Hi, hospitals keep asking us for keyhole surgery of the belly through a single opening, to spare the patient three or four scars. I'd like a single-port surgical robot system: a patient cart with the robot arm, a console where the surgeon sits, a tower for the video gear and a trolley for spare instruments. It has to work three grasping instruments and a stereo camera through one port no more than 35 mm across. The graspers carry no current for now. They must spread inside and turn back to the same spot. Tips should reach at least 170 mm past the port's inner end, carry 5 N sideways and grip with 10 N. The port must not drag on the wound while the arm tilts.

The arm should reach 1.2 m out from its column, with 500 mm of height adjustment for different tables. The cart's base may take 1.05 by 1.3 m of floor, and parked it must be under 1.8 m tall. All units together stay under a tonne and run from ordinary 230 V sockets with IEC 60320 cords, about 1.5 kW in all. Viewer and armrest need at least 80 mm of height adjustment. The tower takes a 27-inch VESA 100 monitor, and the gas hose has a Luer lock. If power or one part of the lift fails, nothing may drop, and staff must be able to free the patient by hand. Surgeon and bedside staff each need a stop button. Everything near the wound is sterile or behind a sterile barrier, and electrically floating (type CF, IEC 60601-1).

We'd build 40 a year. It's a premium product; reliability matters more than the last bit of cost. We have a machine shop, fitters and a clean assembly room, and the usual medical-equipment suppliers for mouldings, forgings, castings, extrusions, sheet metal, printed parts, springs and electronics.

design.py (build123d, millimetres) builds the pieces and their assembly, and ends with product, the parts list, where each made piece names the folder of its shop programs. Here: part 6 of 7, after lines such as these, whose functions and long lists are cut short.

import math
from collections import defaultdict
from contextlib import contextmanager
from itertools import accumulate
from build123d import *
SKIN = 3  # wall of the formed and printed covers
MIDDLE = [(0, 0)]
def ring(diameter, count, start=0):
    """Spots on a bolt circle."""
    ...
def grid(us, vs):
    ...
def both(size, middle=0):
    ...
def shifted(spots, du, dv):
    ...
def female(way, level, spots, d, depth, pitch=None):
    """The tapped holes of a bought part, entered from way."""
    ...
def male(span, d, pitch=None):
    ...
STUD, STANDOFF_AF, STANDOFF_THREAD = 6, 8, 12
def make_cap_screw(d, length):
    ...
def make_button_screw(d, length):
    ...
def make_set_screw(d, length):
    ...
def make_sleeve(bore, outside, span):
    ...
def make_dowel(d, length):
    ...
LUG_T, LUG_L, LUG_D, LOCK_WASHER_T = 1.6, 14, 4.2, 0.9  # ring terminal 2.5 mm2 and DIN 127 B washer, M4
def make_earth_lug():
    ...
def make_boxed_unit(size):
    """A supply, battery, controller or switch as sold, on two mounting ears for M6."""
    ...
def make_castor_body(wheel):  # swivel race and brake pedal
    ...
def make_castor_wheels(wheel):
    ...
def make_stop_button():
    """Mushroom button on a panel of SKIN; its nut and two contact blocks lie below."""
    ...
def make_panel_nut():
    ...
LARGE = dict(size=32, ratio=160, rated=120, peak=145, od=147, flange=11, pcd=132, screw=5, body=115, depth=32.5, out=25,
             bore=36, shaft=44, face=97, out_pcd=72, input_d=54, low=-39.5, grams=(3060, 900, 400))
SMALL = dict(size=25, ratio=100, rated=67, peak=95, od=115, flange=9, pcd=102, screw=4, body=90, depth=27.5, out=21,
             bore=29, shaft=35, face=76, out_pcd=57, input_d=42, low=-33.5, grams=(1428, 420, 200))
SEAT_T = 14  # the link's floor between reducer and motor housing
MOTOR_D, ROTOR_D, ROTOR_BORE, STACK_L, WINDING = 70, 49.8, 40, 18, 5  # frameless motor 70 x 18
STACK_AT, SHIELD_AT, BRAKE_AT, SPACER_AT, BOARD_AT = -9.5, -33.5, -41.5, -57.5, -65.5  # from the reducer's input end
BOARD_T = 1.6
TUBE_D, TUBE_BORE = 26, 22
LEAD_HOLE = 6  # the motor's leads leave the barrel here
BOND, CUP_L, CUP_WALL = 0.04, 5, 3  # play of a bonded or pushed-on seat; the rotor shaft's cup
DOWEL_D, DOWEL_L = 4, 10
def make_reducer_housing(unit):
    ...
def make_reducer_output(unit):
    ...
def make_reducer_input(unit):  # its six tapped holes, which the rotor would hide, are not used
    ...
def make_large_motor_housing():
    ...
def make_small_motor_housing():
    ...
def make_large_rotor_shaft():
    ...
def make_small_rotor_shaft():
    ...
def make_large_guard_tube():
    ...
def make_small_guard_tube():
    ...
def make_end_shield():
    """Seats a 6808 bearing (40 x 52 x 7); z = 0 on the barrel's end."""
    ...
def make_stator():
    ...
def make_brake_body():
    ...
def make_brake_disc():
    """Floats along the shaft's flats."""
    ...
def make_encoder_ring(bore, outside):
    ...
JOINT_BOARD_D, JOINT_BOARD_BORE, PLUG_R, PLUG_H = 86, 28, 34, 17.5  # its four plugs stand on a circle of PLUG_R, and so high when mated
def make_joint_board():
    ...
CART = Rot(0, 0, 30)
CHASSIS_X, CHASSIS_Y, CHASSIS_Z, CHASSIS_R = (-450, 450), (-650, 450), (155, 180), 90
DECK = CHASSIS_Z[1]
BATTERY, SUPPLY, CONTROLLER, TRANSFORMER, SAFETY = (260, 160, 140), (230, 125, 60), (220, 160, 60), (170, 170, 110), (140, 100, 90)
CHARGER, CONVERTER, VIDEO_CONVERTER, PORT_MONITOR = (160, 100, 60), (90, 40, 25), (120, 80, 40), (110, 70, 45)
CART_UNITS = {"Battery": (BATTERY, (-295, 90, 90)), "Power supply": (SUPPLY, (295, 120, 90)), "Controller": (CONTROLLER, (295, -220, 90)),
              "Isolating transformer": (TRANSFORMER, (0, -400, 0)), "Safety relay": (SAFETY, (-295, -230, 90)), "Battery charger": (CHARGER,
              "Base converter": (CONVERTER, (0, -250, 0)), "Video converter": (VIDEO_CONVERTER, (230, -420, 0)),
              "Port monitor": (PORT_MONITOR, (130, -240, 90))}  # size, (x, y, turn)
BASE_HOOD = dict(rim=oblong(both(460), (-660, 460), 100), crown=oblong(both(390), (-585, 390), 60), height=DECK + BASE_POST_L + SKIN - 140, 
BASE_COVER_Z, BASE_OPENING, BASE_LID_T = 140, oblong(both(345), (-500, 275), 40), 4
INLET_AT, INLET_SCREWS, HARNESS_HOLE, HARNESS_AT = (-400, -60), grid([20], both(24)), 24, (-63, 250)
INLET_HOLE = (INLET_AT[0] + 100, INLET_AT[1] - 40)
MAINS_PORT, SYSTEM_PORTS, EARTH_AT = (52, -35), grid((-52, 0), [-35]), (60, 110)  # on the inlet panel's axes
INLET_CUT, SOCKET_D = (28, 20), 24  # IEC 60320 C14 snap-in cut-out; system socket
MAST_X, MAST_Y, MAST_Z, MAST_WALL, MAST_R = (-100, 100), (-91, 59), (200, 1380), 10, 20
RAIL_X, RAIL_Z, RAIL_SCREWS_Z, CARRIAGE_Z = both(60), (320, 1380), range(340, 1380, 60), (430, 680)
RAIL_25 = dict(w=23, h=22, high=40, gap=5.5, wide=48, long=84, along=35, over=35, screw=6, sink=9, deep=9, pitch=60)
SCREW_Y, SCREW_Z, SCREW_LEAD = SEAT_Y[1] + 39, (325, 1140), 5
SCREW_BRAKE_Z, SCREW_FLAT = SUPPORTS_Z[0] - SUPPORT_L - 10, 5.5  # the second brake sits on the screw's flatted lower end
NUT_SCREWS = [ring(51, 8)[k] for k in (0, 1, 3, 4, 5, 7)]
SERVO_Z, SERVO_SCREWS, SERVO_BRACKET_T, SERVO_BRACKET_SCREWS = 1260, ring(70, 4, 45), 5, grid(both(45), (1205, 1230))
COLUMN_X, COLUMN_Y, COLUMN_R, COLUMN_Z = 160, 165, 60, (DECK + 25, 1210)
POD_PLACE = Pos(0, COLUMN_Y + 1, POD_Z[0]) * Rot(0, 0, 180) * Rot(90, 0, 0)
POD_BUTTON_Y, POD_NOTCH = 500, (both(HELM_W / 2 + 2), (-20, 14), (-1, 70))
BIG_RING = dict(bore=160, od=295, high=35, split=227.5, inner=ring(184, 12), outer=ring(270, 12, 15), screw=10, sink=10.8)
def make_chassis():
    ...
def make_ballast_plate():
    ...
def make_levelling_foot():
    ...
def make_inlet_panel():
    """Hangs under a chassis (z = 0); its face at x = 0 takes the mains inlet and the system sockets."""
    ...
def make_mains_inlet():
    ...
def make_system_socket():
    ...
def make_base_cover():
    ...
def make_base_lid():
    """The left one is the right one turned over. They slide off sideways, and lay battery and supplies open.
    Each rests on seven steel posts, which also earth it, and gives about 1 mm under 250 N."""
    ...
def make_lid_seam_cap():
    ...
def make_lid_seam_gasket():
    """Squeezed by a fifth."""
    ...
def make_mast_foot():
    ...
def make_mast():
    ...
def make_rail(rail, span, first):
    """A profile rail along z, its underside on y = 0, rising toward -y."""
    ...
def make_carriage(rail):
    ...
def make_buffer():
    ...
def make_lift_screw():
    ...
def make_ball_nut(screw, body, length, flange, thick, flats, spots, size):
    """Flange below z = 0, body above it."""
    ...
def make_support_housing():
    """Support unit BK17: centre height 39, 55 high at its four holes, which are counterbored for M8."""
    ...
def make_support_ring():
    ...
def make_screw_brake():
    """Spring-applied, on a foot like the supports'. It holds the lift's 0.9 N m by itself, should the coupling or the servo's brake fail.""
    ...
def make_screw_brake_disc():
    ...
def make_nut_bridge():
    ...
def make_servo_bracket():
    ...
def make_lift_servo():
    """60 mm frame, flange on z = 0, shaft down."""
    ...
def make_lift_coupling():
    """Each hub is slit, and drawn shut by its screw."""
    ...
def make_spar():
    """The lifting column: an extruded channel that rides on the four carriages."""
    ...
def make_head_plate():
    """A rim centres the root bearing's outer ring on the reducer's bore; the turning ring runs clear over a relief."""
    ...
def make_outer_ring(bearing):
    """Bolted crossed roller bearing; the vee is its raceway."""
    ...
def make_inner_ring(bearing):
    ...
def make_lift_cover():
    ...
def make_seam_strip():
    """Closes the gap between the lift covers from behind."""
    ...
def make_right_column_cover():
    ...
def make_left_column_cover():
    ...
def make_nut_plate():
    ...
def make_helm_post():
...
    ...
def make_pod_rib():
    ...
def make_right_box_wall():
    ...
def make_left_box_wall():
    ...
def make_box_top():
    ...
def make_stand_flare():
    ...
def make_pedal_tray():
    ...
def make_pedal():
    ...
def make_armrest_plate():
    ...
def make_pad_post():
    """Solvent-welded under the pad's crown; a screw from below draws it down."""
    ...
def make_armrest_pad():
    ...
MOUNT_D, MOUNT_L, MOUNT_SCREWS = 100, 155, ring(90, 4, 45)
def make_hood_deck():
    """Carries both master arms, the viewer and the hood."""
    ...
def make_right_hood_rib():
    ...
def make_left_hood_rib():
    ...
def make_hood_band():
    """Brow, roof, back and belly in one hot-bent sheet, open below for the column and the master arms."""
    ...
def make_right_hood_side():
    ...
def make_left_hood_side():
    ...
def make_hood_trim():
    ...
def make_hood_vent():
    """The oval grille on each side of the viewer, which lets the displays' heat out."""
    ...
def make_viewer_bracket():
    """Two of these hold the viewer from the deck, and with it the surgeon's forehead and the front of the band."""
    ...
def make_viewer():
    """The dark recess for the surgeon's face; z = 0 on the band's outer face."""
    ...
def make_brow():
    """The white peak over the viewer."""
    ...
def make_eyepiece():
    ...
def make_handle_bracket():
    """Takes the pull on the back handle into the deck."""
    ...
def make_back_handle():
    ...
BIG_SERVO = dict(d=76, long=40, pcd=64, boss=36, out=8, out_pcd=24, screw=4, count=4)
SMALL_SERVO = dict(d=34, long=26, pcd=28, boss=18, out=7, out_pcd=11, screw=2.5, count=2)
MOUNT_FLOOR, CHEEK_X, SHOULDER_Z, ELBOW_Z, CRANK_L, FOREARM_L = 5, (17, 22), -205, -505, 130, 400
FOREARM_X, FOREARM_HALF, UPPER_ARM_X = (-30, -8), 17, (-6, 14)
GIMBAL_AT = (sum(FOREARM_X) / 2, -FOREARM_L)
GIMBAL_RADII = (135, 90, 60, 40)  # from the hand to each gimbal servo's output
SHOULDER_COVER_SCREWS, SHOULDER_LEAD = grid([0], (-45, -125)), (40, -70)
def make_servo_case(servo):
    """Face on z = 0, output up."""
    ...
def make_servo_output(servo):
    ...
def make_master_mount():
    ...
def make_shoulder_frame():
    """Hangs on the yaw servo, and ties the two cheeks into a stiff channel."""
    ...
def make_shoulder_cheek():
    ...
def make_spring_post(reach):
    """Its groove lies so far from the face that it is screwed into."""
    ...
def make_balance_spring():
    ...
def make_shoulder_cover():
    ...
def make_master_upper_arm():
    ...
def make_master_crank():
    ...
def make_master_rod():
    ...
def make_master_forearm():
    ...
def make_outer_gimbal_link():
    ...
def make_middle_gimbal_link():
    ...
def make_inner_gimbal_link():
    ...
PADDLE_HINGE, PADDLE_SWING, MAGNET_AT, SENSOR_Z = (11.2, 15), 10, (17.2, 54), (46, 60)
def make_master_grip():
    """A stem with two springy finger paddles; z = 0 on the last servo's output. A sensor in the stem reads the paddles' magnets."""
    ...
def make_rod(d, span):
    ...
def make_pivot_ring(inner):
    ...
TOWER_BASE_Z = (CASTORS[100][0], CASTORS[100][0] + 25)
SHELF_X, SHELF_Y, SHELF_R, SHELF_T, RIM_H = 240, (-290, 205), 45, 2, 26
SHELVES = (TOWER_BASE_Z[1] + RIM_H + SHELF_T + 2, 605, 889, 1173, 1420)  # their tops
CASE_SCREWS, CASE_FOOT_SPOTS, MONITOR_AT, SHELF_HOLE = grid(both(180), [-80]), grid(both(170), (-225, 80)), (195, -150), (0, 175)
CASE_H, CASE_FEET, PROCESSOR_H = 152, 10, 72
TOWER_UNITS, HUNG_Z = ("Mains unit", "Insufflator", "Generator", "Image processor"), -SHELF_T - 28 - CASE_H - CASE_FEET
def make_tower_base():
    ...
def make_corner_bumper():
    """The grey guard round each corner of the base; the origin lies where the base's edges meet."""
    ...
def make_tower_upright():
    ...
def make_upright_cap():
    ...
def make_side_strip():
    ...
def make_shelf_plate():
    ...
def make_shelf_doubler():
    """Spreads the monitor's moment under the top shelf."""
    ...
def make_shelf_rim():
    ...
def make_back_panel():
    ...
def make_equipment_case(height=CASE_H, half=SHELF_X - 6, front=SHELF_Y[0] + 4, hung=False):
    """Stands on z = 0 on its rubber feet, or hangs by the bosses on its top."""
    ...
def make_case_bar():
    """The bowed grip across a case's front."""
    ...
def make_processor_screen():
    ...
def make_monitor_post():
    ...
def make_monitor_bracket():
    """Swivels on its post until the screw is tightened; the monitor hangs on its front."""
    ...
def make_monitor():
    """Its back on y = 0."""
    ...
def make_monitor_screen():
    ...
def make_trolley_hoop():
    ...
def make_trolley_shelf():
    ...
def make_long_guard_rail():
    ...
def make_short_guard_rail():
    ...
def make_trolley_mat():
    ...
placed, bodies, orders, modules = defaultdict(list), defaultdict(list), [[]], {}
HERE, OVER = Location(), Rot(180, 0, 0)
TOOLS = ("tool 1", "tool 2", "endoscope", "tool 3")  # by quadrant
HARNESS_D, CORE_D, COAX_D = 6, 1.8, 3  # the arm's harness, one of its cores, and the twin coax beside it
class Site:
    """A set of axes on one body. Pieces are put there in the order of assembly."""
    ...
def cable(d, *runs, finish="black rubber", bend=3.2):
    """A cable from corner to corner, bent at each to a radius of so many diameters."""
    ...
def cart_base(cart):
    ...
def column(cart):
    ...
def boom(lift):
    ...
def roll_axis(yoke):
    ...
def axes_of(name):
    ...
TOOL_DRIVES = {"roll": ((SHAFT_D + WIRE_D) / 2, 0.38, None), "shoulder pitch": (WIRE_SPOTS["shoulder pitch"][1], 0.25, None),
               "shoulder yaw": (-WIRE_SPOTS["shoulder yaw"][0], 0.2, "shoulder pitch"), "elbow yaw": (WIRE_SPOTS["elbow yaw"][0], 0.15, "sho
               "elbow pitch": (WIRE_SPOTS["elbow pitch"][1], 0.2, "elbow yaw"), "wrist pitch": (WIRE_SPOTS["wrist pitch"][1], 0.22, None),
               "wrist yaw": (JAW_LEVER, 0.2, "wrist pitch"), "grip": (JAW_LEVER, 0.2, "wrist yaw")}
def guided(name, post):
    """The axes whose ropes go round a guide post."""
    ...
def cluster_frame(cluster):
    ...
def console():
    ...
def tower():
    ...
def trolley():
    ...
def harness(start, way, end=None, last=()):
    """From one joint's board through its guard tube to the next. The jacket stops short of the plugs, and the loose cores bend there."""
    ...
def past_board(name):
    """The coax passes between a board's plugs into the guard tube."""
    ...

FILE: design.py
def cart_cables(cart, lift):
    unit = {name: (x, y, DECK + size[2]) for name, (size, (x, y, _)) in CART_UNITS.items()}
    over, gap = BASE_COVER_Z + BASE_HOOD["height"] - 16, DECK + 12  # cables run under the cover's crown, and in under the column's covers

    def top(name, dx=0, dy=0):
        x, y, z = unit[name]
        return cart.via((x + dx, y + dy, over), (x + dx, y + dy, z))

    def port(at, deep, dy):
        y, z = INLET_AT[1] + at[0], CHASSIS_Z[0] + at[1]
        return cart.via((INLET_AT[0] + deep, y, z), (INLET_AT[0] + deep + 24, y, z), (INLET_HOLE[0], INLET_HOLE[1] + dy, z), (INLET_HOLE[0], INLET_HOLE[1] + dy, over))

    cable(7, port(MAINS_PORT, 40, 9), cart.via((-190, -240, over)), top("Isolating transformer", -40))
    for k, at_ in enumerate(SYSTEM_PORTS):
        cable(4, port(at_, 22, -10 + 8 * k), cart.via((-200, -200 - 8 * k, over)), top("Controller", 0, 20 - 8 * k))
    cable(7, top("Isolating transformer", 40)[::-1], cart.via((230, -330, over)), top("Power supply", -30, -70))
    cable(7, top("Power supply", 30, -70)[::-1], cart.via((240, -345, over), (-120, -300, over)), top("Battery charger", 50, 20))
    cable(7, top("Battery", 0, -80)[::-1], cart.via((-215, -60, over)), top("Battery charger", 10, 20))
    cable(7, top("Battery charger", -30, 20)[::-1], top("Safety relay", 25, -30))
    cable(4, top("Battery charger", 50, -20)[::-1], top("Base converter", -25))
    cable(4, top("Base converter", 25)[::-1], top("Safety relay", 0, 30))
    cable(3, port(SYSTEM_PORTS[1], 22, -6), cart.via((-200, -225, over)), top("Video converter", -30))  # fibre
    (y0, z0), (y1, _) = shifted(SYSTEM_PORTS, INLET_AT[1], CHASSIS_Z[0] - 6)
    cable(3, cart.via(*[(INLET_AT[0] + deep, y, z0) for deep, y in ((22, y0), (40, y0), (40, y1), (22, y1))]), finish="orange rubber")  # from the tower on to the console
    cable(7, top("Safety relay", 0, -30)[::-1], top("Controller", 0, -40))
    cable(4, top("Controller", -50, -20)[::-1], top("Port monitor", 0, -10))  # fieldbus
    cable(4, top("Port monitor", 0, 25)[::-1], top("Safety relay", 25, 45))  # 24 V and stop loop
    x, y, z = unit["Controller"]
    side, back = x - CONTROLLER[1] / 2, MAST_Y[1] + 60
    hole, level = HARNESS_AT

    def up_the_mast(by):
        return cart.via((180 - by, back - by, gap), (hole + by, back - by, gap), (hole + by, back - by, level), (hole + by, 25 - by, level), (hole + by, 25 - by, MAST_Z[1] - 20),
                        (60, 25 - by, MAST_Z[1] - 20), (60, 25 - by, 760)) + lift.via((by, -25, 930), (by, -25, 1340))

    harness(None, cart.via((side, y + 60, gap), (180, y + 60, gap)) + up_the_mast(0), "root")
    vx, vy, _ = unit["Video converter"]
    coax = cart.via((vx, vy + VIDEO_CONVERTER[1] / 2, gap), (vx, vy + 65, gap), (174, vy + 90, gap)) + up_the_mast(6)
    cable(3, cart.via((side, y + 90, gap), (200, y + 90, gap), (200, back + 24, gap), (0, back + 24, gap), (0, back + 24, SCREW_BRAKE_Z + 12), (0, SCREW_Y + 28, SCREW_BRAKE_Z + 12)))
    cable(6, cart.via((side, y + 75, gap), (190, y + 75, gap), (190, back + 12, gap), (75, back + 12, gap), (75, back + 12, 260), (75, MAST_Y[1] + 4, 300),
                      (75, MAST_Y[1] + 4, SERVO_Z + 60), (75, SCREW_Y, SERVO_Z + 120), (30, SCREW_Y, SERVO_Z + 120)))
    x, y, z = unit["Safety relay"]
    button = cart.on(POD_PLACE * pod_crown(POD_BUTTON_Y))
    cable(4, button.via((0, 0, -42), (0, 0, -70)), cart.via((-22, COLUMN_Y + 20, 830), (-22, COLUMN_Y + 20, 215), (-22, 255, 215), (-180, 255, 215), (-180, y, 215), (x + SAFETY[1] / 2, y, 215)))
    return coax


def arm_cables(upper, lower, hanger, yoke, coax):
    coax = coax + past_board("root")[1:]
    for link, start, end, length, z in ((upper, "root", "fold", UPPER_L, 50), (lower, "fold", "yaw", LOWER_L, SEAT_T + SPOOL_LEAD)):
        high = -modules[end][2] + PLUG_H
        harness(start, link.via((0, 0, z), (length - LID_LEAD, 0, z), (length - LID_LEAD, 0, high), (length - 60, -20, high)), end)
        coax += link.via((0, 6, z), (length - LID_LEAD, 6, z), (length - LID_LEAD, 6, high), (length - 60, -10, high)) + past_board(end)
    harness("yaw", hanger.via((0, 0, -80), (0, 25, -150), (0, 50, 58 - PITCH_DROP)), "pitch", hanger.via((0, 76, 48 - PITCH_DROP)))
    coax += hanger.via((-6, 0, -80), (-8, 25, -150), (-22, 52, 48 - PITCH_DROP)) + past_board("pitch")
    front, low = YOKE_COVER_Y + 8, FOOT_Z[1] + 4
    harness("pitch", yoke.via((0, front, 0), (0, front, low), (0, 75, low)))
    cable(COAX_D, coax, yoke.via((-5.5, front, 0), (-5.5, front, low), (-5.5, 75, low)), finish="blue rubber")
    cable(3, yoke.via((0, front, -25), (0, ROLL_MOTOR_Y, -40), (0, ROLL_MOTOR_Y, FOOT_Z[1] + 135)))


def cluster_cables(cluster, packs):
    floor, (x, y) = FLOOR_Z[1] + 3, SLIP_LEADS[0]
    front, back, level = FINGER_Y[0] - 0.7, LEAD_DUCT_Y[1] - LEAD_DUCT_WALL - 0.7, sum(FINGER_Z) / 2
    r, under = (back - front) / 2, PACK_BOARD_Z + 9

    def to_pack(pack, rail, by):
        """From the slip ring along the floor, up the duct's back wall, over the loop, and along the finger through the pack's window."""
        lane, crest, duct = sum(LEAD_DUCT_X) / 2 + by, FINGER_Z[1] + 6 + r, rail.on(body=cluster.body)
        return pack.on(body=cluster.body).via((x + by / 3, y, FLOOR_Z[0]), (x + by / 3, y, floor)) + duct.via((lane, 80, floor), (lane, back, floor), (lane, back, -30)) + \
            rail.via((lane, back, crest), (lane, front, crest), (lane, front, level + by), (LEAD_WINDOW_X, front, level + by), (LEAD_WINDOW_X, 84, level + by), (LEAD_WINDOW_X + by, 84, under))

    for pack, rail, motors in packs:
        cable(1, to_pack(pack, rail, 0), pack.via((*PACK_LEAD, under), (*PACK_LEAD, PACK_BOARD_Z + 6)), finish="#c8902a plastic", bend=r)  # flat flex, 10 wide
        for mx, my in MOTORS[:motors]:
            cable(1.5, pack.via((mx, my, PLATE_Z[0] - 66), (mx, my, PACK_BOARD_Z + BOARD_T + 2)))
        for jack, by in zip(MOTORS[motors:], (5.8, -5.8)):  # a coax from the slip ring to each video jack, along the flex's edges
            cable(1.1, to_pack(pack, rail, by), pack.via((*jack, under), (*jack, PLATE_Z[0] - 9)), finish="blue rubber", bend=r / 1.1)
    for turn in (0, 180):
        cheek = cluster.on(Rot(0, 0, turn))
        for rail, sign in zip(SLIDE_X, (-1, 1)):
            motor = rail + SLIDE_SCREW[0]
            cable(1.5, cheek.via((sign * x, y + 3, FLOOR_Z[0]), (sign * x, y + 3, floor), (motor, 80, floor), (motor, SLIDE_SCREW[1] - 11, floor)))
        side, middle = CONVERTER_AT[0] + CONVERTER[1] / 2, CHEEK_Y[1] + CONVERTER[2] / 2
        cable(2, cheek.via((side, middle, CONVERTER_AT[1]), (93, middle, CONVERTER_AT[1]), (93, middle, floor + 4), (93, y - 3, floor + 4), (x, y - 3, floor + 4), (x, y - 3, FLOOR_Z[0])))
        for k, (bx, bz) in enumerate(CHEEK_BUTTONS):
            lane, out, back = bx - 30, -91 - 2 * k, y + 2 - 2 * k  # down beside the converter
            cable(1.2, cheek.via((bx, CLUSTER_Y - 20, bz), (bx, 145, bz), (lane, 145, bz), (lane, 145, floor), (out, 145, floor), (out, back, floor),
                                 (-x - 2, back, floor), (-x - 2, back, FLOOR_Z[0])))


# Each pair's place among SHAFT_ROPES; and, for a post that guides two pairs or three, each rope's sheave there, its row of idlers and its place in that.
ROPE_PLACES = {"shoulder pitch": 0, "elbow pitch": 1, "grip": 2, "shoulder yaw": 3, "wrist yaw": 11, "elbow yaw": 12, "wrist pitch": 13}
ROPE_SHEAVES = {2: [(0, 0, 1), (2, 1, 0.5), (3, 1, 1.5), (5, 2, 1)], 3: [(0, 0, 0), (1, 0, 1), (2, 1, 0.5), (3, 1, 1.5), (4, 2, 0), (5, 2, 1)]}


def over_idler(diagonal, row, slot):
    """Round a sheave, and straight down through the spindle."""
    (u, z), r = IDLER_AXLES[row], (IDLER_D - WIRE_D) / 2
    return diagonal.via((u - r, slot, z + r), (u - r, slot, TUBE_TOP - COLLAR_PLUG - 4))


def round_post(diagonal, spool, centre, post, side, z):
    """From a spool's tangent round a guide sheave, until the rope runs along the diagonal."""
    r, wound = math.copysign((GUIDE_SHEAVE_D - WIRE_D) / 2, post[1]), side * (SPOOL_CORE + WIRE_D) / 2
    turn = math.atan2(centre[1] - post[1], centre[0] - post[0]) - math.asin((wound - r) / math.dist(centre, post))
    count, beside_ = math.ceil(abs(turn) / 1.5), lambda middle, radius, angle: (middle[0] + radius * math.sin(angle), middle[1] - radius * math.cos(angle), z)
    corners = [beside_(post, r / math.cos(turn / count / 2), turn * (k - 0.5) / count) for k in range(count, 0, -1)]
    return diagonal.on(body=spool.body).via(beside_(centre, wound, turn)) + diagonal.via(*corners)


def down_shaft(shaft, axis, side):
    """Through anchor and seal to a hole of the shaft's end."""
    (x, y), hole, end = (side * v for v in SHAFT_ROPES[ROPE_PLACES[axis]]), pair(axis)[side < 0], TUBE_TOP - TUBE_L
    return shaft.via((x, y, TUBE_TOP - 30), (x, y, end + SHAFT_SEAL_AT - 1), (*hole, end + 1), (*hole, FIRST_JOINT + FACE_GAP))


def tendons(pack, name, shaft, links, spools):
    """Two ropes run from each spool round a guide sheave and an idler, and down the shaft to their link.
    Two more pairs tie a tool's second long link to the rope anchor: it stays parallel to the shaft, and so the elbow undoes the shoulder's bend."""
    order, driven, diagonal = list(links), axes_of(name), pack.on(DIAGONAL)
    centres = on_diagonal(MOTORS, DIAGONAL.inverse())
    levels = {axis: (shaft.frame.inverse() * link.frame).position.Z for axis, link in links.items()}
    on, wound, drum = {axis: shaft.on(body=link.body) for axis, link in links.items()}, (SPOOL_CORE + WIRE_D) / 2, TOOL_DRIVES["roll"][0]

    def through_links(hole, last, deep):
        """Through each link before the last."""
        lows = [levels[axis] + FACE_GAP for axis in order[1:order.index(last) + 1]] + [levels[last] - FACE_GAP - deep]
        return [corner for axis, low in zip(order, lows) for corner in on[axis].via((*hole, levels[axis] - FACE_GAP), (*hole, low))]

    for half, side in enumerate((1, -1)):  # each rope is drawn from tangent to tangent, without its turns and ferrules
        if "roll" in driven:
            toward, z = (Vector(TOOL_AXIS) - Vector(MOTORS[0])).normalized() * side, ROLL_SPLIT - side
            cable(WIRE_D, spools[0].via((-wound * toward.Y, wound * toward.X, z)), shaft.via((-drum * toward.Y, drum * toward.X, z)), finish="steel")
        for axis in order:
            way, hole, tube = down_shaft(shaft, axis, side), pair(axis)[half], [side * v for v in SHAFT_ROPES[ROPE_PLACES[axis]]]
            if axis in driven:
                k, post = driven.index(axis), next(post for post in GUIDE_POSTS if axis in guided(name, post))
                mates = guided(name, post)
                sheave, row, slot = ROPE_SHEAVES[len(mates)][mates.index(axis) + half * len(mates)]
                start = round_post(diagonal, spools[k], centres[k], post, side, GUIDE_SEAT + sheave + SHEAVE_T / 2) + over_idler(diagonal, row, math.copysign(slot, post[1]))
                cable(HYPOTUBE_D, shaft.via((*tube, TUBE_TOP - 31), (*tube, TUBE_TOP - TUBE_L + ANCHOR_AT + ANCHOR_L + 12)), finish="steel")
            else:
                u, v = (side, 0) if axis == "elbow yaw" else (0, side)
                start = shaft.via((*tube, TUBE_TOP - TUBE_L + ANCHOR_AT + ANCHOR_L / 2))
                cable(WIRE_D, shaft.via((3.3 * u, 3.3 * v, TUBE_TOP - COLLAR_PLUG / 2), (2.45 * u, 2.45 * v, TUBE_TOP - COLLAR_PLUG / 2), (2.45 * u, 2.45 * v, TUBE_TOP - 15)),
                      [way.pop(0)], start, finish="steel")
            if axis in JAW_ROPE_X:
                x, y, z = jaw_rope_way(axis, side)[1]
                way += through_links(hole, "wrist pitch", 1)[:-1] + on["wrist pitch"].via((x, y, levels["wrist pitch"] + z)) + on[axis].via((math.copysign(JAW_LEVER, x), y, levels[axis]))
            else:
                way += through_links(hole, axis if axis in driven else "elbow pitch", ROPE_SEAT)
            cable(WIRE_D, start, way, finish="steel", bend=(IDLER_D - WIRE_D) / 2 / WIRE_D)
        if name == "endoscope":  # a micro-coax for each eye, from its plug over a spare idler to the camera; it slides in its holes, from 15 of slack in the shaft
            z = IDLER_AXLES[2 * half][1] + (IDLER_D - WIRE_D) / 2
            lane = GUIDE_SEAT + 1.5 + 3 * half
            cable(0.5, diagonal.via((*centres[4 + half], BASE_Z[1] + 5), (*centres[4 + half], lane), (GUIDE_POSTS[0][0] + 10, 0, lane), (GUIDE_POSTS[0][0] - 6, 0, lane), (10, 0, z)),
                  over_idler(diagonal, 2 * half, 0), down_shaft(shaft, "grip", side), through_links(pair("grip")[half], order[-1], CAMERA_L - CAMERA_DEEP), finish="blue rubber", bend=6)


def master_leads(mount, yoke, arm, forearm, gimbal):
    """Each lead has four cores: supply, return and the bus's pair."""
    grey, out = "grey rubber", mount.via((0, 10, MOUNT_FLOOR + BIG_SERVO["long"]), (0, 10, 62), (0, 66, 62))
    for side in (1, -1):
        x, z = side * SHOULDER_LEAD[0], SHOULDER_LEAD[1]
        cable(3, out, yoke.via((x, 62, z), (x, 16, z), (x, 16, SHOULDER_Z + 34.5)), finish=grey)
    x, y = GIMBAL_AT
    low = ELBOW_Z - FOREARM_HALF - 9
    cable(3, out, yoke.via((4, 50, SHOULDER_Z + 15)), arm.via((4, 36, SHOULDER_Z - 30), (4, 26, ELBOW_Z + 40)),
          forearm.via((x, 30, low), (x, y, low), (x, y, low + 13)), finish=grey)
    cable(1.2, gimbal[-1][1].via((0, 0, SENSOR_Z[0]), (0, 0, 0)), finish=grey)
    for k, (case, link) in enumerate(gimbal[:-1]):
        reach, height, side = GIMBAL_RADII[k + 1] + SMALL_SERVO["out"], GIMBAL_RADII[k], 1 if k else -1
        start = link.on(body=case.body).via((0, side * 12, -SMALL_SERVO["long"] - SMALL_SERVO["out"]), (0, side * 12, -42), (0, side * 32, -42))
        cable(1.5, start, link.via((0, side * 32, 4), (20, side * 23, 4), (reach, side * 23, 4), (reach + 12, side * 23, height - 30),
                                   (reach + 12, side * 23, height), (reach + 12, side * 17, height)), finish=grey)

def console_cables(frame, hood, armrest):
    top, (px, pz), (sx, sy) = SOLE_Z[1] + SUPPLY[2], BOX_PORT, STAND_AT
    cable(7, frame.via((-px, BOX_Y[1] - 40, pz), (-px, 440, pz), (175, 440, pz), (175, 440, top)))
    cable(4, frame.via((150, 320, top), (150, 320, 200), (150, 250, 200), (-150, 250, 200), (-150, 320, 200), (-150, 320, top)))  # for the logic alone
    (rx, ry, _), lid = CONSOLE_UNITS["Console safety relay"][1], SOLE_Z[1] + CONSOLE_RELAY[2]
    cable(7, frame.via((200, ry - 20, top), (200, ry - 20, 200), (rx, ry - 20, 200), (rx, ry - 20, lid)))
    cable(7, frame.via((rx, ry - 45, lid), (rx, ry - 45, 225), (150, 250, 225), (-180, 250, 225), (-180, 320, 225), (-180, 320, top)))
    cable(4, frame.via((px + 5, BOX_Y[1] - 22, pz), (px + 5, 470, pz), (px + 5, 470, 250), (rx, ry + 45, 250), (rx, ry + 45, lid)))  # the stop loop, to the cart
    cable(4, frame.via((px, BOX_Y[1] - 22, pz), (px, 460, pz), (px, 460, 200), (-200, 460, 200), (-200, 460, top)))
    cable(4, frame.via((-120, 370, top), (-120, 370, top + 30), (sx - STAND_SIZE[0] / 2, 370, top + 30)))
    (vx, vy, _), screen = CONSOLE_UNITS["Viewer video unit"][1], SOLE_Z[1] + VIEWER_VIDEO[2]
    cable(3, frame.via((px - 5, BOX_Y[1] - 22, pz), (px - 5, 472, pz), (px - 5, 472, 265), (-230, 440, 265), (vx, vy + 50, 265), (vx, vy + 50, screen)), finish="orange rubber")
    cable(3, frame.via((135, 335, top), (135, 335, 212), (135, 242, 212), (-235, 242, 212), (vx, vy - 40, 212), (vx, vy - 40, screen)))  # the video unit's 24 V
    for side, (x, y) in zip((-1, 1), MASTERS):
        duct = frame.via((-140 + 5 * side, 425, top), (-140 + 5 * side, 425, DUCT_Z + 20), (sx + 5 * side, 455, DUCT_Z), (sx + 5 * side, sy, DUCT_Z))
        cable(HARNESS_D, duct, hood.via((sx + 5 * side, sy, DECK_Z[1] + 30), (x, y, DECK_Z[1] + 30), (x, y, DECK_Z[0] - MOUNT_L + MOUNT_FLOOR + BIG_SERVO["long"])))
        eye = hood.on(VIEWER_PLACE * Pos(*EYES[side > 0], SKIN - VIEWER_DEEP))
        video = frame.via((vx, vy + 20 + 6 * side, screen), (vx, vy + 20 + 6 * side, 245), (-110 + 5 * side, 435, 245), (sx + 5 * side, 470, DUCT_Z), (sx + 5 * side, sy + 7, DUCT_Z))
        cable(3, video, hood.via((sx + 5 * side, sy + 7, DECK_Z[1] + 45), (side * 30, 0, DECK_Z[1] + 45)), eye.via((0, 0, -100), (0, 0, -70)))
    under, crown = SOLE_Z[0] - 12, POST_Z[2] + ARMREST_T + ARMREST_HOOD["height"]

    def out_of_box(k, stop=False):
        """From the controller; the stop button's lead comes from the safety relay."""
        x, y = shifted(ring(18, 8) + ring(5, 2, 90), *BOX_LEAD)[k]
        start = [(rx, ry + 25, lid), (rx, ry + 25, 235), (x, y, 235)] if stop else [(-92, y, 90), (x, y, 90)]
        return frame.via(*start, (x, y, under))

    for k, xy in enumerate(PEDAL_SPOTS):
        cable(3, out_of_box(k), frame.via((*xy, under), (*xy, SOLE_Z[1] + TRAY_T)))
    ends = ([(ARMREST_BUTTON[0] - 11, ARMREST_BUTTON[1], crown - 30)], [(POD_X - 50, TOUCH_AT[1], crown - 30), (*TOUCH_AT, crown - 30), (*TOUCH_AT, crown)])
    for k, (xy, x, end) in enumerate(zip(POD_LEADS, both(POD_X), ends)):
        own, next_to = shifted(grid([0], (2.3, -2.3)), *xy)
        cable(4, out_of_box(6 + k, stop=k == 0), frame.via((*own, under), (*own, DUCT_Z), (x, POST_Y + 60, DUCT_Z), (x, POST_Y, DUCT_Z)), armrest.via((x, POST_Y, crown - 30), *end))
        low = DUCT_Z - 50  # the lifting column's own lead
        cable(4, out_of_box(8 + k), frame.via((*next_to, under), (*next_to, low), (x, POST_Y + 60, low), (x, POST_Y + POST_W / 2, low)))


def tower_cables(frame, monitor):
    (x, y), z = SHELF_HOLE, TOWER_BASE_Z[0] - 35
    backs = [top + 45 for top in SHELVES[:4]] + [SHELVES[1] + HUNG_Z + 60]
    cable(7, frame.via((MAINS_PORT[0], 245, z), (MAINS_PORT[0], 205, z), (x + 9, y, z), (x + 9, y, backs[0]), (x + 9, 130, backs[0])))
    cable(4, frame.via((0, 263, z), (0, y + 12, z), (0, y + 12, backs[4]), (0, 130, backs[4])))
    cable(3, frame.via((-6, 263, z), (-6, y + 9, z), (-6, y + 9, backs[3] - 15), (-6, 130, backs[3] - 15)))  # the endoscope's fibre, to the image processor
    cable(3, frame.via((6, 263, z), (6, y + 9, z), (6, y + 9, backs[3] - 25), (6, 130, backs[3] - 25)), finish="orange rubber")  # to the console
    cable(3, frame.via((30, 130, backs[3]), (30, 150, backs[3]), (-3, y + 2, backs[3] - 20), (-3, y + 2, backs[4] + 30), (-3, 130, backs[4] + 30)))  # the core computer's overlays
    for k, level in enumerate(backs[1:]):
        u, v = shifted(ring(22, 6, 150), x, y)[k]
        cable(6, frame.via((u, 130, backs[0] + 40), (u, v, backs[0] + 40), (u, v, level), (u, 130, level)))
    cable(5, frame.via((x, 130, backs[3] + 20), (x, y, backs[3] + 20), (x, y, SHELVES[4] + 30)), monitor.via((-90, 60, -130), (-90, 0, -130)), finish="grey rubber")


FLOOR_WAY = [(-1830, -1010), (-1660, -1060), (-1400, -1380), (-1120, -1530), (-820, -1420), (-560, -1240)]


def floor_cables(cart, desk, rack):
    """Fibre link and stop loop: console to patient cart, and on to the tower."""
    d, room = 14, Site(HERE, "frame")
    ports = [cart.on(Pos(INLET_AT[0], INLET_AT[1] + y, CHASSIS_Z[0] + z)) for y, z in SYSTEM_PORTS]
    drop = d / 2 - CHASSIS_Z[0] - SYSTEM_PORTS[0][1]
    x, z = BOX_PORT
    cable(d, desk.via((x, BOX_Y[1] + 40, z), (x, BOX_Y[1] + 130, z), (x - 150, BOX_Y[1] + 300, d / 2)), room.via(*[(*xy, d / 2) for xy in FLOOR_WAY]),
          ports[0].via((-330, -330, drop), (-260, 0, drop), (-130, 0, 0), (-40, 0, 0)), bend=22)
    z = TOWER_BASE_Z[0] + SYSTEM_PORTS[1][1]
    cable(8, rack.via((0, 325, z), (0, 400, z), (80, 480, 4)), ports[1].via((-330, 0, drop - 3), (-130, 0, 0), (-40, 0, 0)), bend=10, finish="grey rubber")


def lay_out():
    cart = Site(CART, "frame")
    cart_base(cart)
    lift = column(cart)
    upper, lower, hanger, yoke = boom(lift)
    cluster = roll_axis(yoke)
    cluster_cables(cluster, cluster_frame(cluster))
    arm_cables(upper, lower, hanger, yoke, cart_cables(cart, lift))
    floor_cables(cart, console(), tower())
    trolley()


def copies(piece, shape):
    return [place * shape for place in placed[piece]]


def made(folder, material, finish, **words):
    return {"folder": folder, "material": material, "finish": finish, **words}


def bought(name, material, finish, grams, threads=None):
    return {"bought": name, "material": material, "finish": finish, "grams": grams, **({"threads": threads} if threads else {})}


def standoff(length):
    return bought(f"hexagon standoff M5 x {length}, male and female", "steel", "zinc steel", round(0.4 * length),
                  male((0, -STUD), 5) + female("+Z", length, MIDDLE, 5, STANDOFF_THREAD))


def grommet(hole, long):
    return bought(f"rubber push-in cable grommet, hole {hole}, wall {long}", "rubber", "black rubber", round(hole * (long + 5) / 180 + 0.2, 1))


def each(axis, value, limbs_=tuple(name for name in TOOLS if name != "endoscope")):
    return {f"{name} {axis}": value for name in limbs_}


WHITE, WHITE_PAINT, DARK, GREY, BLUE_GREY = "#e9e9ea plastic", "#e9e9ea paint", "#252525 plastic", "#9b9b9c paint", "#8c94a6 plastic"

if __name__ == "__main__":
    lay_out()
    assembly = Compound(children=[
        *copies("Earth lug", make_earth_lug()),  # Earth lug
        *copies("Lock washer", make_sleeve(4.1, 7.6, (0, LOCK_WASHER_T))),  # Lock washer
        *copies("Stop button", make_stop_button()),  # Stop button
        *copies("Stop button nut", make_panel_nut()),  # Stop button nut
        *copies("Large motor housing", make_large_motor_housing()),  # Large motor housing
        *copies("Small motor housing", make_small_motor_housing()),  # Small motor housing
        *copies("Large rotor shaft", make_large_rotor_shaft()),  # Large rotor shaft
        *copies("Small rotor shaft", make_small_rotor_shaft()),  # Small rotor shaft
        *copies("Large guard tube", make_large_guard_tube()),  # Large guard tube
        *copies("Small guard tube", make_small_guard_tube()),  # Small guard tube
        *copies("End shield", make_end_shield()),  # End shield
        *copies("Joint board", make_joint_board()),  # Joint board
        *copies("Large reducer housing", make_reducer_housing(LARGE)),  # Large reducer housing
        *copies("Large reducer output", make_reducer_output(LARGE)),  # Large reducer output
        *copies("Large reducer input", make_reducer_input(LARGE)),  # Large reducer input
        *copies("Small reducer housing", make_reducer_housing(SMALL)),  # Small reducer housing
        *copies("Small reducer output", make_reducer_output(SMALL)),  # Small reducer output
        *copies("Small reducer input", make_reducer_input(SMALL)),  # Small reducer input
        *copies("Rotor set screw", make_set_screw(3, 4)),  # Rotor set screw
        *copies("Output dowel", make_dowel(DOWEL_D, DOWEL_L)),  # Output dowel
        *copies("Joint stator", make_stator()),  # Joint stator
        *copies("Joint rotor", make_sleeve(ROTOR_BORE + 0.04, ROTOR_D, (-STACK_L, 0))),  # Joint rotor
        *copies("Rotor bearing outer ring", make_sleeve(46.2, 52, (0, 7))),  # Rotor bearing outer ring
        *copies("Rotor bearing inner ring", make_sleeve(40, 46, (0, 7))),  # Rotor bearing inner ring
        *copies("Brake body", make_brake_body()),  # Brake body
        *copies("Brake disc", make_brake_disc()),  # Brake disc
        *copies("Motor encoder ring", make_encoder_ring(ROTOR_BORE + BOND, 52)),  # Motor encoder ring
        *copies("Output encoder ring", make_encoder_ring(TUBE_D, 36)),  # Output encoder ring
        *copies("Lead bush", make_sleeve(3.6, LEAD_HOLE, (-6.5, 1.5))),  # Lead bush
        *copies("Board spacer", make_sleeve(3.2, 6, (0, SPACER_AT - BOARD_AT))),  # Board spacer
        *copies("Chassis", make_chassis()),  # Chassis
        *copies("Ballast plate", make_ballast_plate()),  # Ballast plate
        *copies("Inlet panel", make_inlet_panel()),  # Inlet panel
        *copies("Base cover", make_base_cover()),  # Base cover
        *copies("Base lid", make_base_lid()),  # Base lid
        *copies("Lid seam cap", make_lid_seam_cap()),  # Lid seam cap
        *copies("Lid seam gasket", make_lid_seam_gasket()),  # Lid seam gasket
        *copies("Mast foot", make_mast_foot()),  # Mast foot
        *copies("Mast", make_mast()),  # Mast
        *copies("Nut bridge", make_nut_bridge()),  # Nut bridge
        *copies("Servo bracket", make_servo_bracket()),  # Servo bracket
        *copies("Spar", make_spar()),  # Spar
        *copies("Head plate", make_head_plate()),  # Head plate
        *copies("Lift cover", make_lift_cover()),  # Lift cover
        *copies("Seam strip", make_seam_strip()),  # Seam strip
        *copies("Right column cover", make_right_column_cover()),  # Right column cover
        *copies("Left column cover", make_left_column_cover()),  # Left column cover
        *copies("Helm post", make_helm_post()),  # Helm post
        *copies("Helm foot", make_helm_foot()),  # Helm foot
        *copies("Handle socket", make_handle_socket()),  # Handle socket
        *copies("Handle pin", make_handle_pin()),  # Handle pin
        *copies("Nut plate", make_nut_plate()),  # Nut plate
        *copies("Pod bracket", make_pod_bracket()),  # Pod bracket
        *copies("Helm pod", make_helm_pod()),  # Helm pod
        *copies("Steering handle", make_steering_handle()),  # Steering handle
        *copies("Cart castor", make_castor_body(125)),  # Cart castor
        *copies("Cart castor wheels", make_castor_wheels(125)),  # Cart castor wheels
        *copies("Stabiliser foot", make_levelling_foot()),  # Stabiliser foot
        *copies("Battery", make_boxed_unit(BATTERY)),  # Battery
        *copies("Power supply", make_boxed_unit(SUPPLY)),  # Power supply
        *copies("Controller", make_boxed_unit(CONTROLLER)),  # Controller
        *copies("Isolating transformer", make_boxed_unit(TRANSFORMER)),  # Isolating transformer
        *copies("Safety relay", make_boxed_unit(SAFETY)),  # Safety relay
        *copies("Console safety relay", make_boxed_unit(CONSOLE_RELAY)),  # Console safety relay
        *copies("Battery charger", make_boxed_unit(CHARGER)),  # Battery charger
        *copies("Base converter", make_boxed_unit(CONVERTER)),  # Base converter
        *copies("Video converter", make_boxed_unit(VIDEO_CONVERTER)),  # Video converter
        *copies("Port monitor", make_boxed_unit(PORT_MONITOR)),  # Port monitor
        *copies("Viewer video unit", make_boxed_unit(VIEWER_VIDEO)),  # Viewer video unit
        *copies("Mains inlet", make_mains_inlet()),  # Mains inlet
        *copies("System socket", make_system_socket()),  # System socket
        *copies("Socket nut", make_sleeve(SOCKET_D, 30, (-SKIN - 4, -SKIN))),  # Socket nut
        *copies("Lift rail", make_rail(RAIL_25, RAIL_Z, RAIL_SCREWS_Z[0])),  # Lift rail
        *copies("Lift carriage", make_carriage(RAIL_25)),  # Lift carriage
        *copies("Lift buffer", make_buffer()),  # Lift buffer
        *copies("Lift screw", make_lift_screw()),  # Lift screw
        *copies("Lift nut", make_ball_nut(25, 40, 51, 62, 10, 48, NUT_SCREWS, 6)),  # Lift nut
        *copies("Screw support", make_support_housing()),  # Screw support
        *copies("Screw support ring", make_support_ring()),  # Screw support ring
        *copies("Screw lock nut", make_sleeve(17, 28, (0, 13))),  # Screw lock nut
        *copies("Screw brake", make_screw_brake()),  # Screw brake
        *copies("Screw brake disc", make_screw_brake_disc()),  # Screw brake disc
        *copies("Lift coupling", make_lift_coupling()),  # Lift coupling
        *copies("Lift servo", make_lift_servo()),  # Lift servo
        *copies("Lift servo shaft", make_sleeve(4, 14, (-36, 20))),  # Lift servo shaft
        *copies("Root bearing outer ring", make_outer_ring(BIG_RING)),  # Root bearing outer ring
        *copies("Root bearing inner ring", make_inner_ring(BIG_RING)),  # Root bearing inner ring
        *copies("Upper boom", make_upper_boom()),  # Upper boom
        *copies("Lower boom", make_lower_boom()),  # Lower boom
        *copies("Upper lid", make_upper_lid()),  # Upper lid
        *copies("Lower lid", make_lower_lid()),  # Lower lid
        *copies("Upper top cover", make_upper_top_cover()),  # Upper top cover
        *copies("Upper belly cover", make_upper_belly_cover()),  # Upper belly cover
        *copies("Lower top cover", make_lower_top_cover()),  # Lower top cover
        *copies("Yaw hatch", make_yaw_hatch()),  # Yaw hatch
        *copies("Lower belly cover", make_lower_belly_cover()),  # Lower belly cover
        *copies("Root flange", make_root_flange()),  # Root flange
        *copies("Elbow spool", make_elbow_spool()),  # Elbow spool
        *copies("Elbow collar", make_elbow_collar()),  # Elbow collar
        *copies("Yaw collar", make_yaw_collar()),  # Yaw collar
        *copies("Yaw flange", make_yaw_flange()),  # Yaw flange
        *copies("Hanger spine", make_hanger_spine()),  # Hanger spine
        *copies("Right hanger cover", make_right_hanger_cover()),  # Right hanger cover
        *copies("Left hanger cover", make_left_hanger_cover()),  # Left hanger cover
        *copies("Yoke plate", make_yoke_plate()),  # Yoke plate
        *copies("Yoke foot", make_yoke_foot()),  # Yoke foot
        *copies("Yoke cover", make_yoke_cover()),  # Yoke cover
        *copies("Belt cover", make_belt_cover()),  # Belt cover
        *copies("Roll shim", make_roll_shim()),  # Roll shim
        *copies("Cannula arm", make_cannula_arm()),  # Cannula arm
        *copies("Cannula clamp", make_cannula_clamp()),  # Cannula clamp
        *copies("Cannula fin", make_cannula_fin()),  # Cannula fin
        *copies("Cannula tube", make_cannula_tube()),  # Cannula tube
        *copies("Cannula head", make_cannula_head()),  # Cannula head
        *copies("Entry guide", make_entry_guide()),  # Entry guide
        *copies("Valve block", make_valve_block()),  # Valve block
        *copies("Cannula seal", make_cannula_seal()),  # Cannula seal
        *copies("Seal cap", make_seal_cap()),  # Seal cap
        *copies("Cluster floor", make_cluster_floor()),  # Cluster floor
        *copies("Cheek plate", make_cheek_plate()),  # Cheek plate
        *copies("Top bar", make_top_bar()),  # Top bar
        *copies("Pack bracket", make_pack_bracket()),  # Pack bracket
        *copies("Lead duct", make_lead_duct()),  # Lead duct
        *copies("Shaft guide", make_shaft_guide()),  # Shaft guide
        *copies("Motor plate", make_motor_plate()),  # Motor plate
        *copies("Drive dog", make_drive_dog()),  # Drive dog
        *copies("Dog spring", make_dog_spring()),  # Dog spring
        *copies("Pack cover", make_pack_cover()),  # Pack cover
        *copies("Pack board", make_pack_board()),  # Pack board
        *copies("Cheek cover", make_cheek_cover()),  # Cheek cover
        *copies("Cluster panel", make_cluster_panel()),  # Cluster panel
        *copies("Sterile adapter", make_sterile_adapter()),  # Sterile adapter
        *copies("Adapter floor", make_adapter_floor()),  # Adapter floor
        *copies("Adapter rotor", make_adapter_rotor()),  # Adapter rotor
        *copies("Guide sleeve", make_guide_sleeve()),  # Guide sleeve
        *copies("Latch bar", make_latch_bar()),  # Latch bar
        *copies("Latch spring", make_latch_spring()),  # Latch spring
        *copies("Latch stud", make_latch_stud()),  # Latch stud
        *copies("Instrument base", make_instrument_base()),  # Instrument base
        *copies("Instrument cover", make_instrument_cover()),  # Instrument cover
        *copies("Spool", make_spool()),  # Spool
        *copies("Spool clamp", make_spool_clamp()),  # Spool clamp
        *copies("Roll spool", make_roll_spool()),  # Roll spool
        *copies("Roll spool clamp", make_roll_spool_clamp()),  # Roll spool clamp
        *copies("Roll stop nut", make_roll_stop_nut()),  # Roll stop nut
        *copies("Idler block", make_idler_block()),  # Idler block
        *copies("Guide post", make_guide_post()),  # Guide post
        *copies("Tool shaft", make_tool_shaft()),  # Tool shaft
        *copies("Roll drum", make_roll_drum()),  # Roll drum
        *copies("Shaft collar", make_shaft_collar()),  # Shaft collar
        *copies("Shaft bush", make_shaft_bush()),  # Shaft bush
        *copies("Rope anchor", make_rope_anchor()),  # Rope anchor
        *copies("Shaft seal", make_shaft_seal()),  # Shaft seal
        *copies("Cross link", make_cross_link()),  # Cross link
        *copies("Long link", make_long_link()),  # Long link
        *copies("Wrist clevis", make_wrist_clevis()),  # Wrist clevis
        *copies("Shaft end", make_shaft_end()),  # Shaft end
        *copies("Joint strap", make_joint_strap()),  # Joint strap
        *copies("Jaw", make_jaw()),  # Jaw
        *copies("Camera head", make_camera_head()),  # Camera head
        *copies("Probe tip", make_probe_tip()),  # Probe tip
        *copies("Roll bearing outer ring", make_outer_ring(ROLL_RING)),  # Roll bearing outer ring
        *copies("Roll bearing inner ring", make_inner_ring(ROLL_RING)),  # Roll bearing inner ring
        *copies("Slip ring stator", make_sleeve(122, 150, (0, 8))),  # Slip ring stator
        *copies("Slip ring rotor", make_sleeve(122, 150, (8.2, 16))),  # Slip ring rotor
        *copies("Roll pulley", make_roll_pulley()),  # Roll pulley
        *copies("Roll pinion", make_roll_pinion()),  # Roll pinion
        *copies("Roll belt", make_roll_belt()),  # Roll belt
        *copies("Roll motor", make_roll_motor()),  # Roll motor
        *copies("Roll motor shaft", make_roll_motor_shaft()),  # Roll motor shaft
        *copies("Slide rail", make_rail(RAIL_12, SLIDE_RAIL_Z, SLIDE_RAIL_SCREWS[0])),  # Slide rail
        *copies("Slide carriage", make_carriage(RAIL_12)),  # Slide carriage
        *copies("Slide motor", make_slide_motor()),  # Slide motor
        *copies("Slide screw", make_slide_screw()),  # Slide screw
        *copies("Slide nut", make_ball_nut(8, 14, 16, 27, 4, 18, SLIDE_NUT_SCREWS, 3)),  # Slide nut
        *copies("Slide bush", make_sleeve(5.02, 8.02, (0, 8))),  # Slide bush
        *copies("Tool motor", make_tool_motor()),  # Tool motor
        *copies("Tool motor shaft", make_tool_motor_shaft()),  # Tool motor shaft
        *copies("Idler sheave", make_sheave(SMALL_DOWEL_D, IDLER_D)),  # Idler sheave
        *copies("Idler shim", make_sleeve(SMALL_DOWEL_D + 0.05, 6, (0, SHIM_T))),  # Idler shim
        *copies("Guide sheave", make_sheave(4, GUIDE_SHEAVE_D)),  # Guide sheave
        *copies("Thrust shaft washer", make_thrust_washer(True)),  # Thrust shaft washer
        *copies("Thrust housing washer", make_thrust_washer(False)),  # Thrust housing washer
        *copies("Shaft bearing outer ring", make_bearing_ring(ROLL_BEARING, False)),  # Shaft bearing outer ring
        *copies("Shaft bearing inner ring", make_bearing_ring(ROLL_BEARING, True)),  # Shaft bearing inner ring
        *copies("Spool foot bearing outer ring", make_bearing_ring(FOOT_BEARING, False)),  # Spool foot bearing outer ring
        *copies("Spool foot bearing inner ring", make_bearing_ring(FOOT_BEARING, True)),  # Spool foot bearing inner ring
        *copies("Spool top bearing outer ring", make_bearing_ring(TOP_BEARING, False)),  # Spool top bearing outer ring
        *copies("Spool top bearing inner ring", make_bearing_ring(TOP_BEARING, True)),  # Spool top bearing inner ring
        *copies("Clutch button", make_clutch_button()),  # Clutch button
        *copies("Button nut", make_sleeve(12, 16, (-SKIN - 2.5, -SKIN))),  # Button nut
        *copies("Camera module", make_camera_module()),  # Camera module
        *copies("Video plug", make_video_plug()),  # Video plug
        *copies("Video feed-through", make_video_feed_through()),  # Video feed-through
        *copies("Video jack", make_video_jack()),  # Video jack
        *copies("Gas port", make_gas_port()),  # Gas port
        *copies("Plunger body", make_plunger_body()),  # Plunger body
        *copies("Plunger pin", make_plunger_pin()),  # Plunger pin
        *copies("Thumb screw", make_thumb_screw()),  # Thumb screw
        *copies("Clamp insert", make_sleeve(8, INSERT_D, (-INSERT_L, 0))),  # Clamp insert
        *copies("Channel valve", make_channel_valve()),  # Channel valve
        *copies("Cluster converter", make_boxed_unit(CONVERTER)),  # Cluster converter
        *copies("Cannula O-ring", make_o_ring(28, 1.5)),  # Cannula O-ring
        *copies("Set screw", make_set_screw(4, 6)),  # Set screw
        *copies("Spool set screw", make_set_screw(3, 4)),  # Spool set screw
        *copies("Link pin", make_dowel(PIN_D, 6)),  # Link pin
        *copies("Strap pin", make_dowel(*STRAP_PIN)),  # Strap pin
        *copies("Latch pin", make_dowel(PIN_D, 6)),  # Latch pin
        *copies("Dog pin", make_dowel(DOG_PIN_D, 6)),  # Dog pin
        *copies("Small dowel", make_dowel(SMALL_DOWEL_D, DOWEL_L)),  # Small dowel
        *copies("Sole plate", make_sole_plate()),  # Sole plate
        *copies("Toe bumper", make_toe_bumper()),  # Toe bumper
        *copies("Heel bumper", make_heel_bumper()),  # Heel bumper
        *copies("Right pod shell", make_right_pod_shell()),  # Right pod shell
        *copies("Left pod shell", make_left_pod_shell()),  # Left pod shell
        *copies("Pod rib", make_pod_rib()),  # Pod rib
        *copies("Right box wall", make_right_box_wall()),  # Right box wall
        *copies("Left box wall", make_left_box_wall()),  # Left box wall
        *copies("Box top", make_box_top()),  # Box top
        *copies("Stand flare", make_stand_flare()),  # Stand flare
        *copies("Pedal tray", make_pedal_tray()),  # Pedal tray
        *copies("Handle bracket", make_handle_bracket()),  # Handle bracket
        *copies("Armrest plate", make_armrest_plate()),  # Armrest plate
        *copies("Armrest pad", make_armrest_pad()),  # Armrest pad
        *copies("Pad post", make_pad_post()),  # Pad post
        *copies("Hood deck", make_hood_deck()),  # Hood deck
        *copies("Right hood rib", make_right_hood_rib()),  # Right hood rib
        *copies("Left hood rib", make_left_hood_rib()),  # Left hood rib
        *copies("Hood band", make_hood_band()),  # Hood band
        *copies("Right hood side", make_right_hood_side()),  # Right hood side
        *copies("Left hood side", make_left_hood_side()),  # Left hood side
        *copies("Hood trim", make_hood_trim()),  # Hood trim
        *copies("Hood vent", make_hood_vent()),  # Hood vent
        *copies("Viewer", make_viewer()),  # Viewer
        *copies("Viewer bracket", make_viewer_bracket()),  # Viewer bracket
        *copies("Brow", make_brow()),  # Brow
        *copies("Back handle", make_back_handle()),  # Back handle
        *copies("Master mount", make_master_mount()),  # Master mount
        *copies("Shoulder frame", make_shoulder_frame()),  # Shoulder frame
        *copies("Shoulder cheek", make_shoulder_cheek()),  # Shoulder cheek
        *copies("Shoulder cover", make_shoulder_cover()),  # Shoulder cover
        *copies("Master upper arm", make_master_upper_arm()),  # Master upper arm
        *copies("Master crank", make_master_crank()),  # Master crank
        *copies("Balance spring", make_balance_spring()),  # Balance spring
        *copies("Master rod", make_master_rod()),  # Master rod
        *copies("Master forearm", make_master_forearm()),  # Master forearm
        *copies("Outer gimbal link", make_outer_gimbal_link()),  # Outer gimbal link
        *copies("Middle gimbal link", make_middle_gimbal_link()),  # Middle gimbal link
        *copies("Inner gimbal link", make_inner_gimbal_link()),  # Inner gimbal link

        *copies("Master grip", make_master_grip()),  # Master grip
        *copies("Console castor", make_castor_body(32)),  # Console castor
        *copies("Console castor wheels", make_castor_wheels(32)),  # Console castor wheels
        *copies("Hood column", make_lifting_column(*STAND)),  # Hood column
        *copies("Hood ram", make_lifting_ram(*STAND)),  # Hood ram
        *copies("Armrest column", make_lifting_column(*POST)),  # Armrest column
        *copies("Armrest ram", make_lifting_ram(*POST)),  # Armrest ram
        *copies("Black pedal", make_pedal()),  # Black pedal
        *copies("Yellow pedal", make_pedal()),  # Yellow pedal
        *copies("Blue pedal", make_pedal()),  # Blue pedal
        *copies("Touch panel", make_sleeve(4, 50, (0, 5))),  # Touch panel
        *copies("Eyepiece display", make_eyepiece()),  # Eyepiece display
        *copies("Arm servo", make_servo_case(BIG_SERVO)),  # Arm servo
        *copies("Arm servo output", make_servo_output(BIG_SERVO)),  # Arm servo output
        *copies("Gimbal servo", make_servo_case(SMALL_SERVO)),  # Gimbal servo
        *copies("Gimbal servo output", make_servo_output(SMALL_SERVO)),  # Gimbal servo output
        *copies("Grip sensor", make_rod(4, SENSOR_Z)),  # Grip sensor
        *copies("Paddle magnet", make_rod(4, (0, 2))),  # Paddle magnet
        *copies("Pivot outer ring", make_pivot_ring(False)),  # Pivot outer ring
        *copies("Pivot inner ring", make_pivot_ring(True)),  # Pivot inner ring
        *copies("Long spring post", make_spring_post(CHEEK_X[0])),  # Long spring post
        *copies("Short spring post", make_spring_post(-FOREARM_X[1])),  # Short spring post
        *copies("Tower base", make_tower_base()),  # Tower base
        *copies("Corner bumper", make_corner_bumper()),  # Corner bumper
        *copies("Tower upright", make_tower_upright()),  # Tower upright
        *copies("Upright cap", make_upright_cap()),  # Upright cap
        *copies("Side strip", make_side_strip()),  # Side strip
        *copies("Shelf plate", make_shelf_plate()),  # Shelf plate
        *copies("Shelf rim", make_shelf_rim()),  # Shelf rim
        *copies("Shelf doubler", make_shelf_doubler()),  # Shelf doubler
        *copies("Back panel", make_back_panel()),  # Back panel
        *copies("Monitor post", make_monitor_post()),  # Monitor post
        *copies("Monitor bracket", make_monitor_bracket()),  # Monitor bracket
        *copies("Trolley hoop", make_trolley_hoop()),  # Trolley hoop
        *copies("Trolley shelf", make_trolley_shelf()),  # Trolley shelf
        *copies("Long guard rail", make_long_guard_rail()),  # Long guard rail
        *copies("Short guard rail", make_short_guard_rail()),  # Short guard rail
        *copies("Trolley mat", make_trolley_mat()),  # Trolley mat
        *copies("Tower castor", make_castor_body(100)),  # Tower castor
        *copies("Tower castor wheels", make_castor_wheels(100)),  # Tower castor wheels
        *copies("Trolley castor", make_castor_body(70)),  # Trolley castor
        *copies("Trolley castor wheels", make_castor_wheels(70)),  # Trolley castor wheels
        *copies("Mains unit", make_equipment_case()),  # Mains unit
        *copies("Mains unit bar", make_case_bar()),  # Mains unit bar
        *copies("Core computer", make_equipment_case(hung=True)),  # Core computer
        *copies("Core computer bar", make_case_bar()),  # Core computer bar
        *copies("Insufflator", make_equipment_case()),  # Insufflator
        *copies("Insufflator bar", make_case_bar()),  # Insufflator bar
        *copies("Generator", make_equipment_case()),  # Generator
        *copies("Generator bar", make_case_bar()),  # Generator bar
        *copies("Image processor", make_equipment_case(PROCESSOR_H, 215, SHELF_Y[0] + 24)),  # Image processor
        *copies("Image processor screen", make_processor_screen()),  # Image processor screen
        *copies("Monitor", make_monitor()),  # Monitor
        *copies("Monitor screen", make_monitor_screen()),  # Monitor screen
        *copies("Button screw M4x6", make_button_screw(4, 6)),  # Button screw M4x6
        *copies("Button screw M4x8", make_button_screw(4, 8)),  # Button screw M4x8
        *copies("Button screw M4x10", make_button_screw(4, 10)),  # Button screw M4x10
        *copies("Button screw M4x12", make_button_screw(4, 12)),  # Button screw M4x12
        *copies("Button screw M5x10", make_button_screw(5, 10)),  # Button screw M5x10
        *copies("Button screw M5x12", make_button_screw(5, 12)),  # Button screw M5x12
        *copies("Button screw M5x16", make_button_screw(5, 16)),  # Button screw M5x16
        *copies("Button screw M6x12", make_button_screw(6, 12)),  # Button screw M6x12
        *copies("Button screw M6x16", make_button_screw(6, 16)),  # Button screw M6x16
        *copies("Cap screw M2.5x10", make_cap_screw(2.5, 10)),  # Cap screw M2.5x10
        *copies("Cap screw M2.5x16", make_cap_screw(2.5, 16)),  # Cap screw M2.5x16
        *copies("Cap screw M2.5x25", make_cap_screw(2.5, 25)),  # Cap screw M2.5x25
        *copies("Cap screw M2x10", make_cap_screw(2, 10)),  # Cap screw M2x10
        *copies("Cap screw M3x10", make_cap_screw(3, 10)),  # Cap screw M3x10
        *copies("Cap screw M3x12", make_cap_screw(3, 12)),  # Cap screw M3x12
        *copies("Cap screw M3x16", make_cap_screw(3, 16)),  # Cap screw M3x16
        *copies("Cap screw M3x30", make_cap_screw(3, 30)),  # Cap screw M3x30
        *copies("Cap screw M4x10", make_cap_screw(4, 10)),  # Cap screw M4x10
        *copies("Cap screw M4x12", make_cap_screw(4, 12)),  # Cap screw M4x12
        *copies("Cap screw M4x16", make_cap_screw(4, 16)),  # Cap screw M4x16
        *copies("Cap screw M4x20", make_cap_screw(4, 20)),  # Cap screw M4x20
        *copies("Cap screw M4x25", make_cap_screw(4, 25)),  # Cap screw M4x25
        *copies("Cap screw M4x30", make_cap_screw(4, 30)),  # Cap screw M4x30
        *copies("Cap screw M5x14", make_cap_screw(5, 14)),  # Cap screw M5x14
        *copies("Cap screw M5x16", make_cap_screw(5, 16)),  # Cap screw M5x16
        *copies("Cap screw M5x20", make_cap_screw(5, 20)),  # Cap screw M5x20
        *copies("Cap screw M5x30", make_cap_screw(5, 30)),  # Cap screw M5x30
        *copies("Cap screw M5x35", make_cap_screw(5, 35)),  # Cap screw M5x35
        *copies("Cap screw M6x8", make_cap_screw(6, 8)),  # Cap screw M6x8
        *copies("Cap screw M6x10", make_cap_screw(6, 10)),  # Cap screw M6x10
        *copies("Cap screw M6x12", make_cap_screw(6, 12)),  # Cap screw M6x12
        *copies("Cap screw M6x16", make_cap_screw(6, 16)),  # Cap screw M6x16
        *copies("Cap screw M6x20", make_cap_screw(6, 20)),  # Cap screw M6x20
        *copies("Cap screw M6x25", make_cap_screw(6, 25)),  # Cap screw M6x25
        *copies("Cap screw M6x40", make_cap_screw(6, 40)),  # Cap screw M6x40
        *copies("Cap screw M8x20", make_cap_screw(8, 20)),  # Cap screw M8x20
        *copies("Cap screw M8x25", make_cap_screw(8, 25)),  # Cap screw M8x25
        *copies("Cap screw M8x30", make_cap_screw(8, 30)),  # Cap screw M8x30
        *copies("Cap screw M8x35", make_cap_screw(8, 35)),  # Cap screw M8x35
        *copies("Cap screw M8x40", make_cap_screw(8, 40)),  # Cap screw M8x40
        *copies("Cap screw M8x55", make_cap_screw(8, 55)),  # Cap screw M8x55
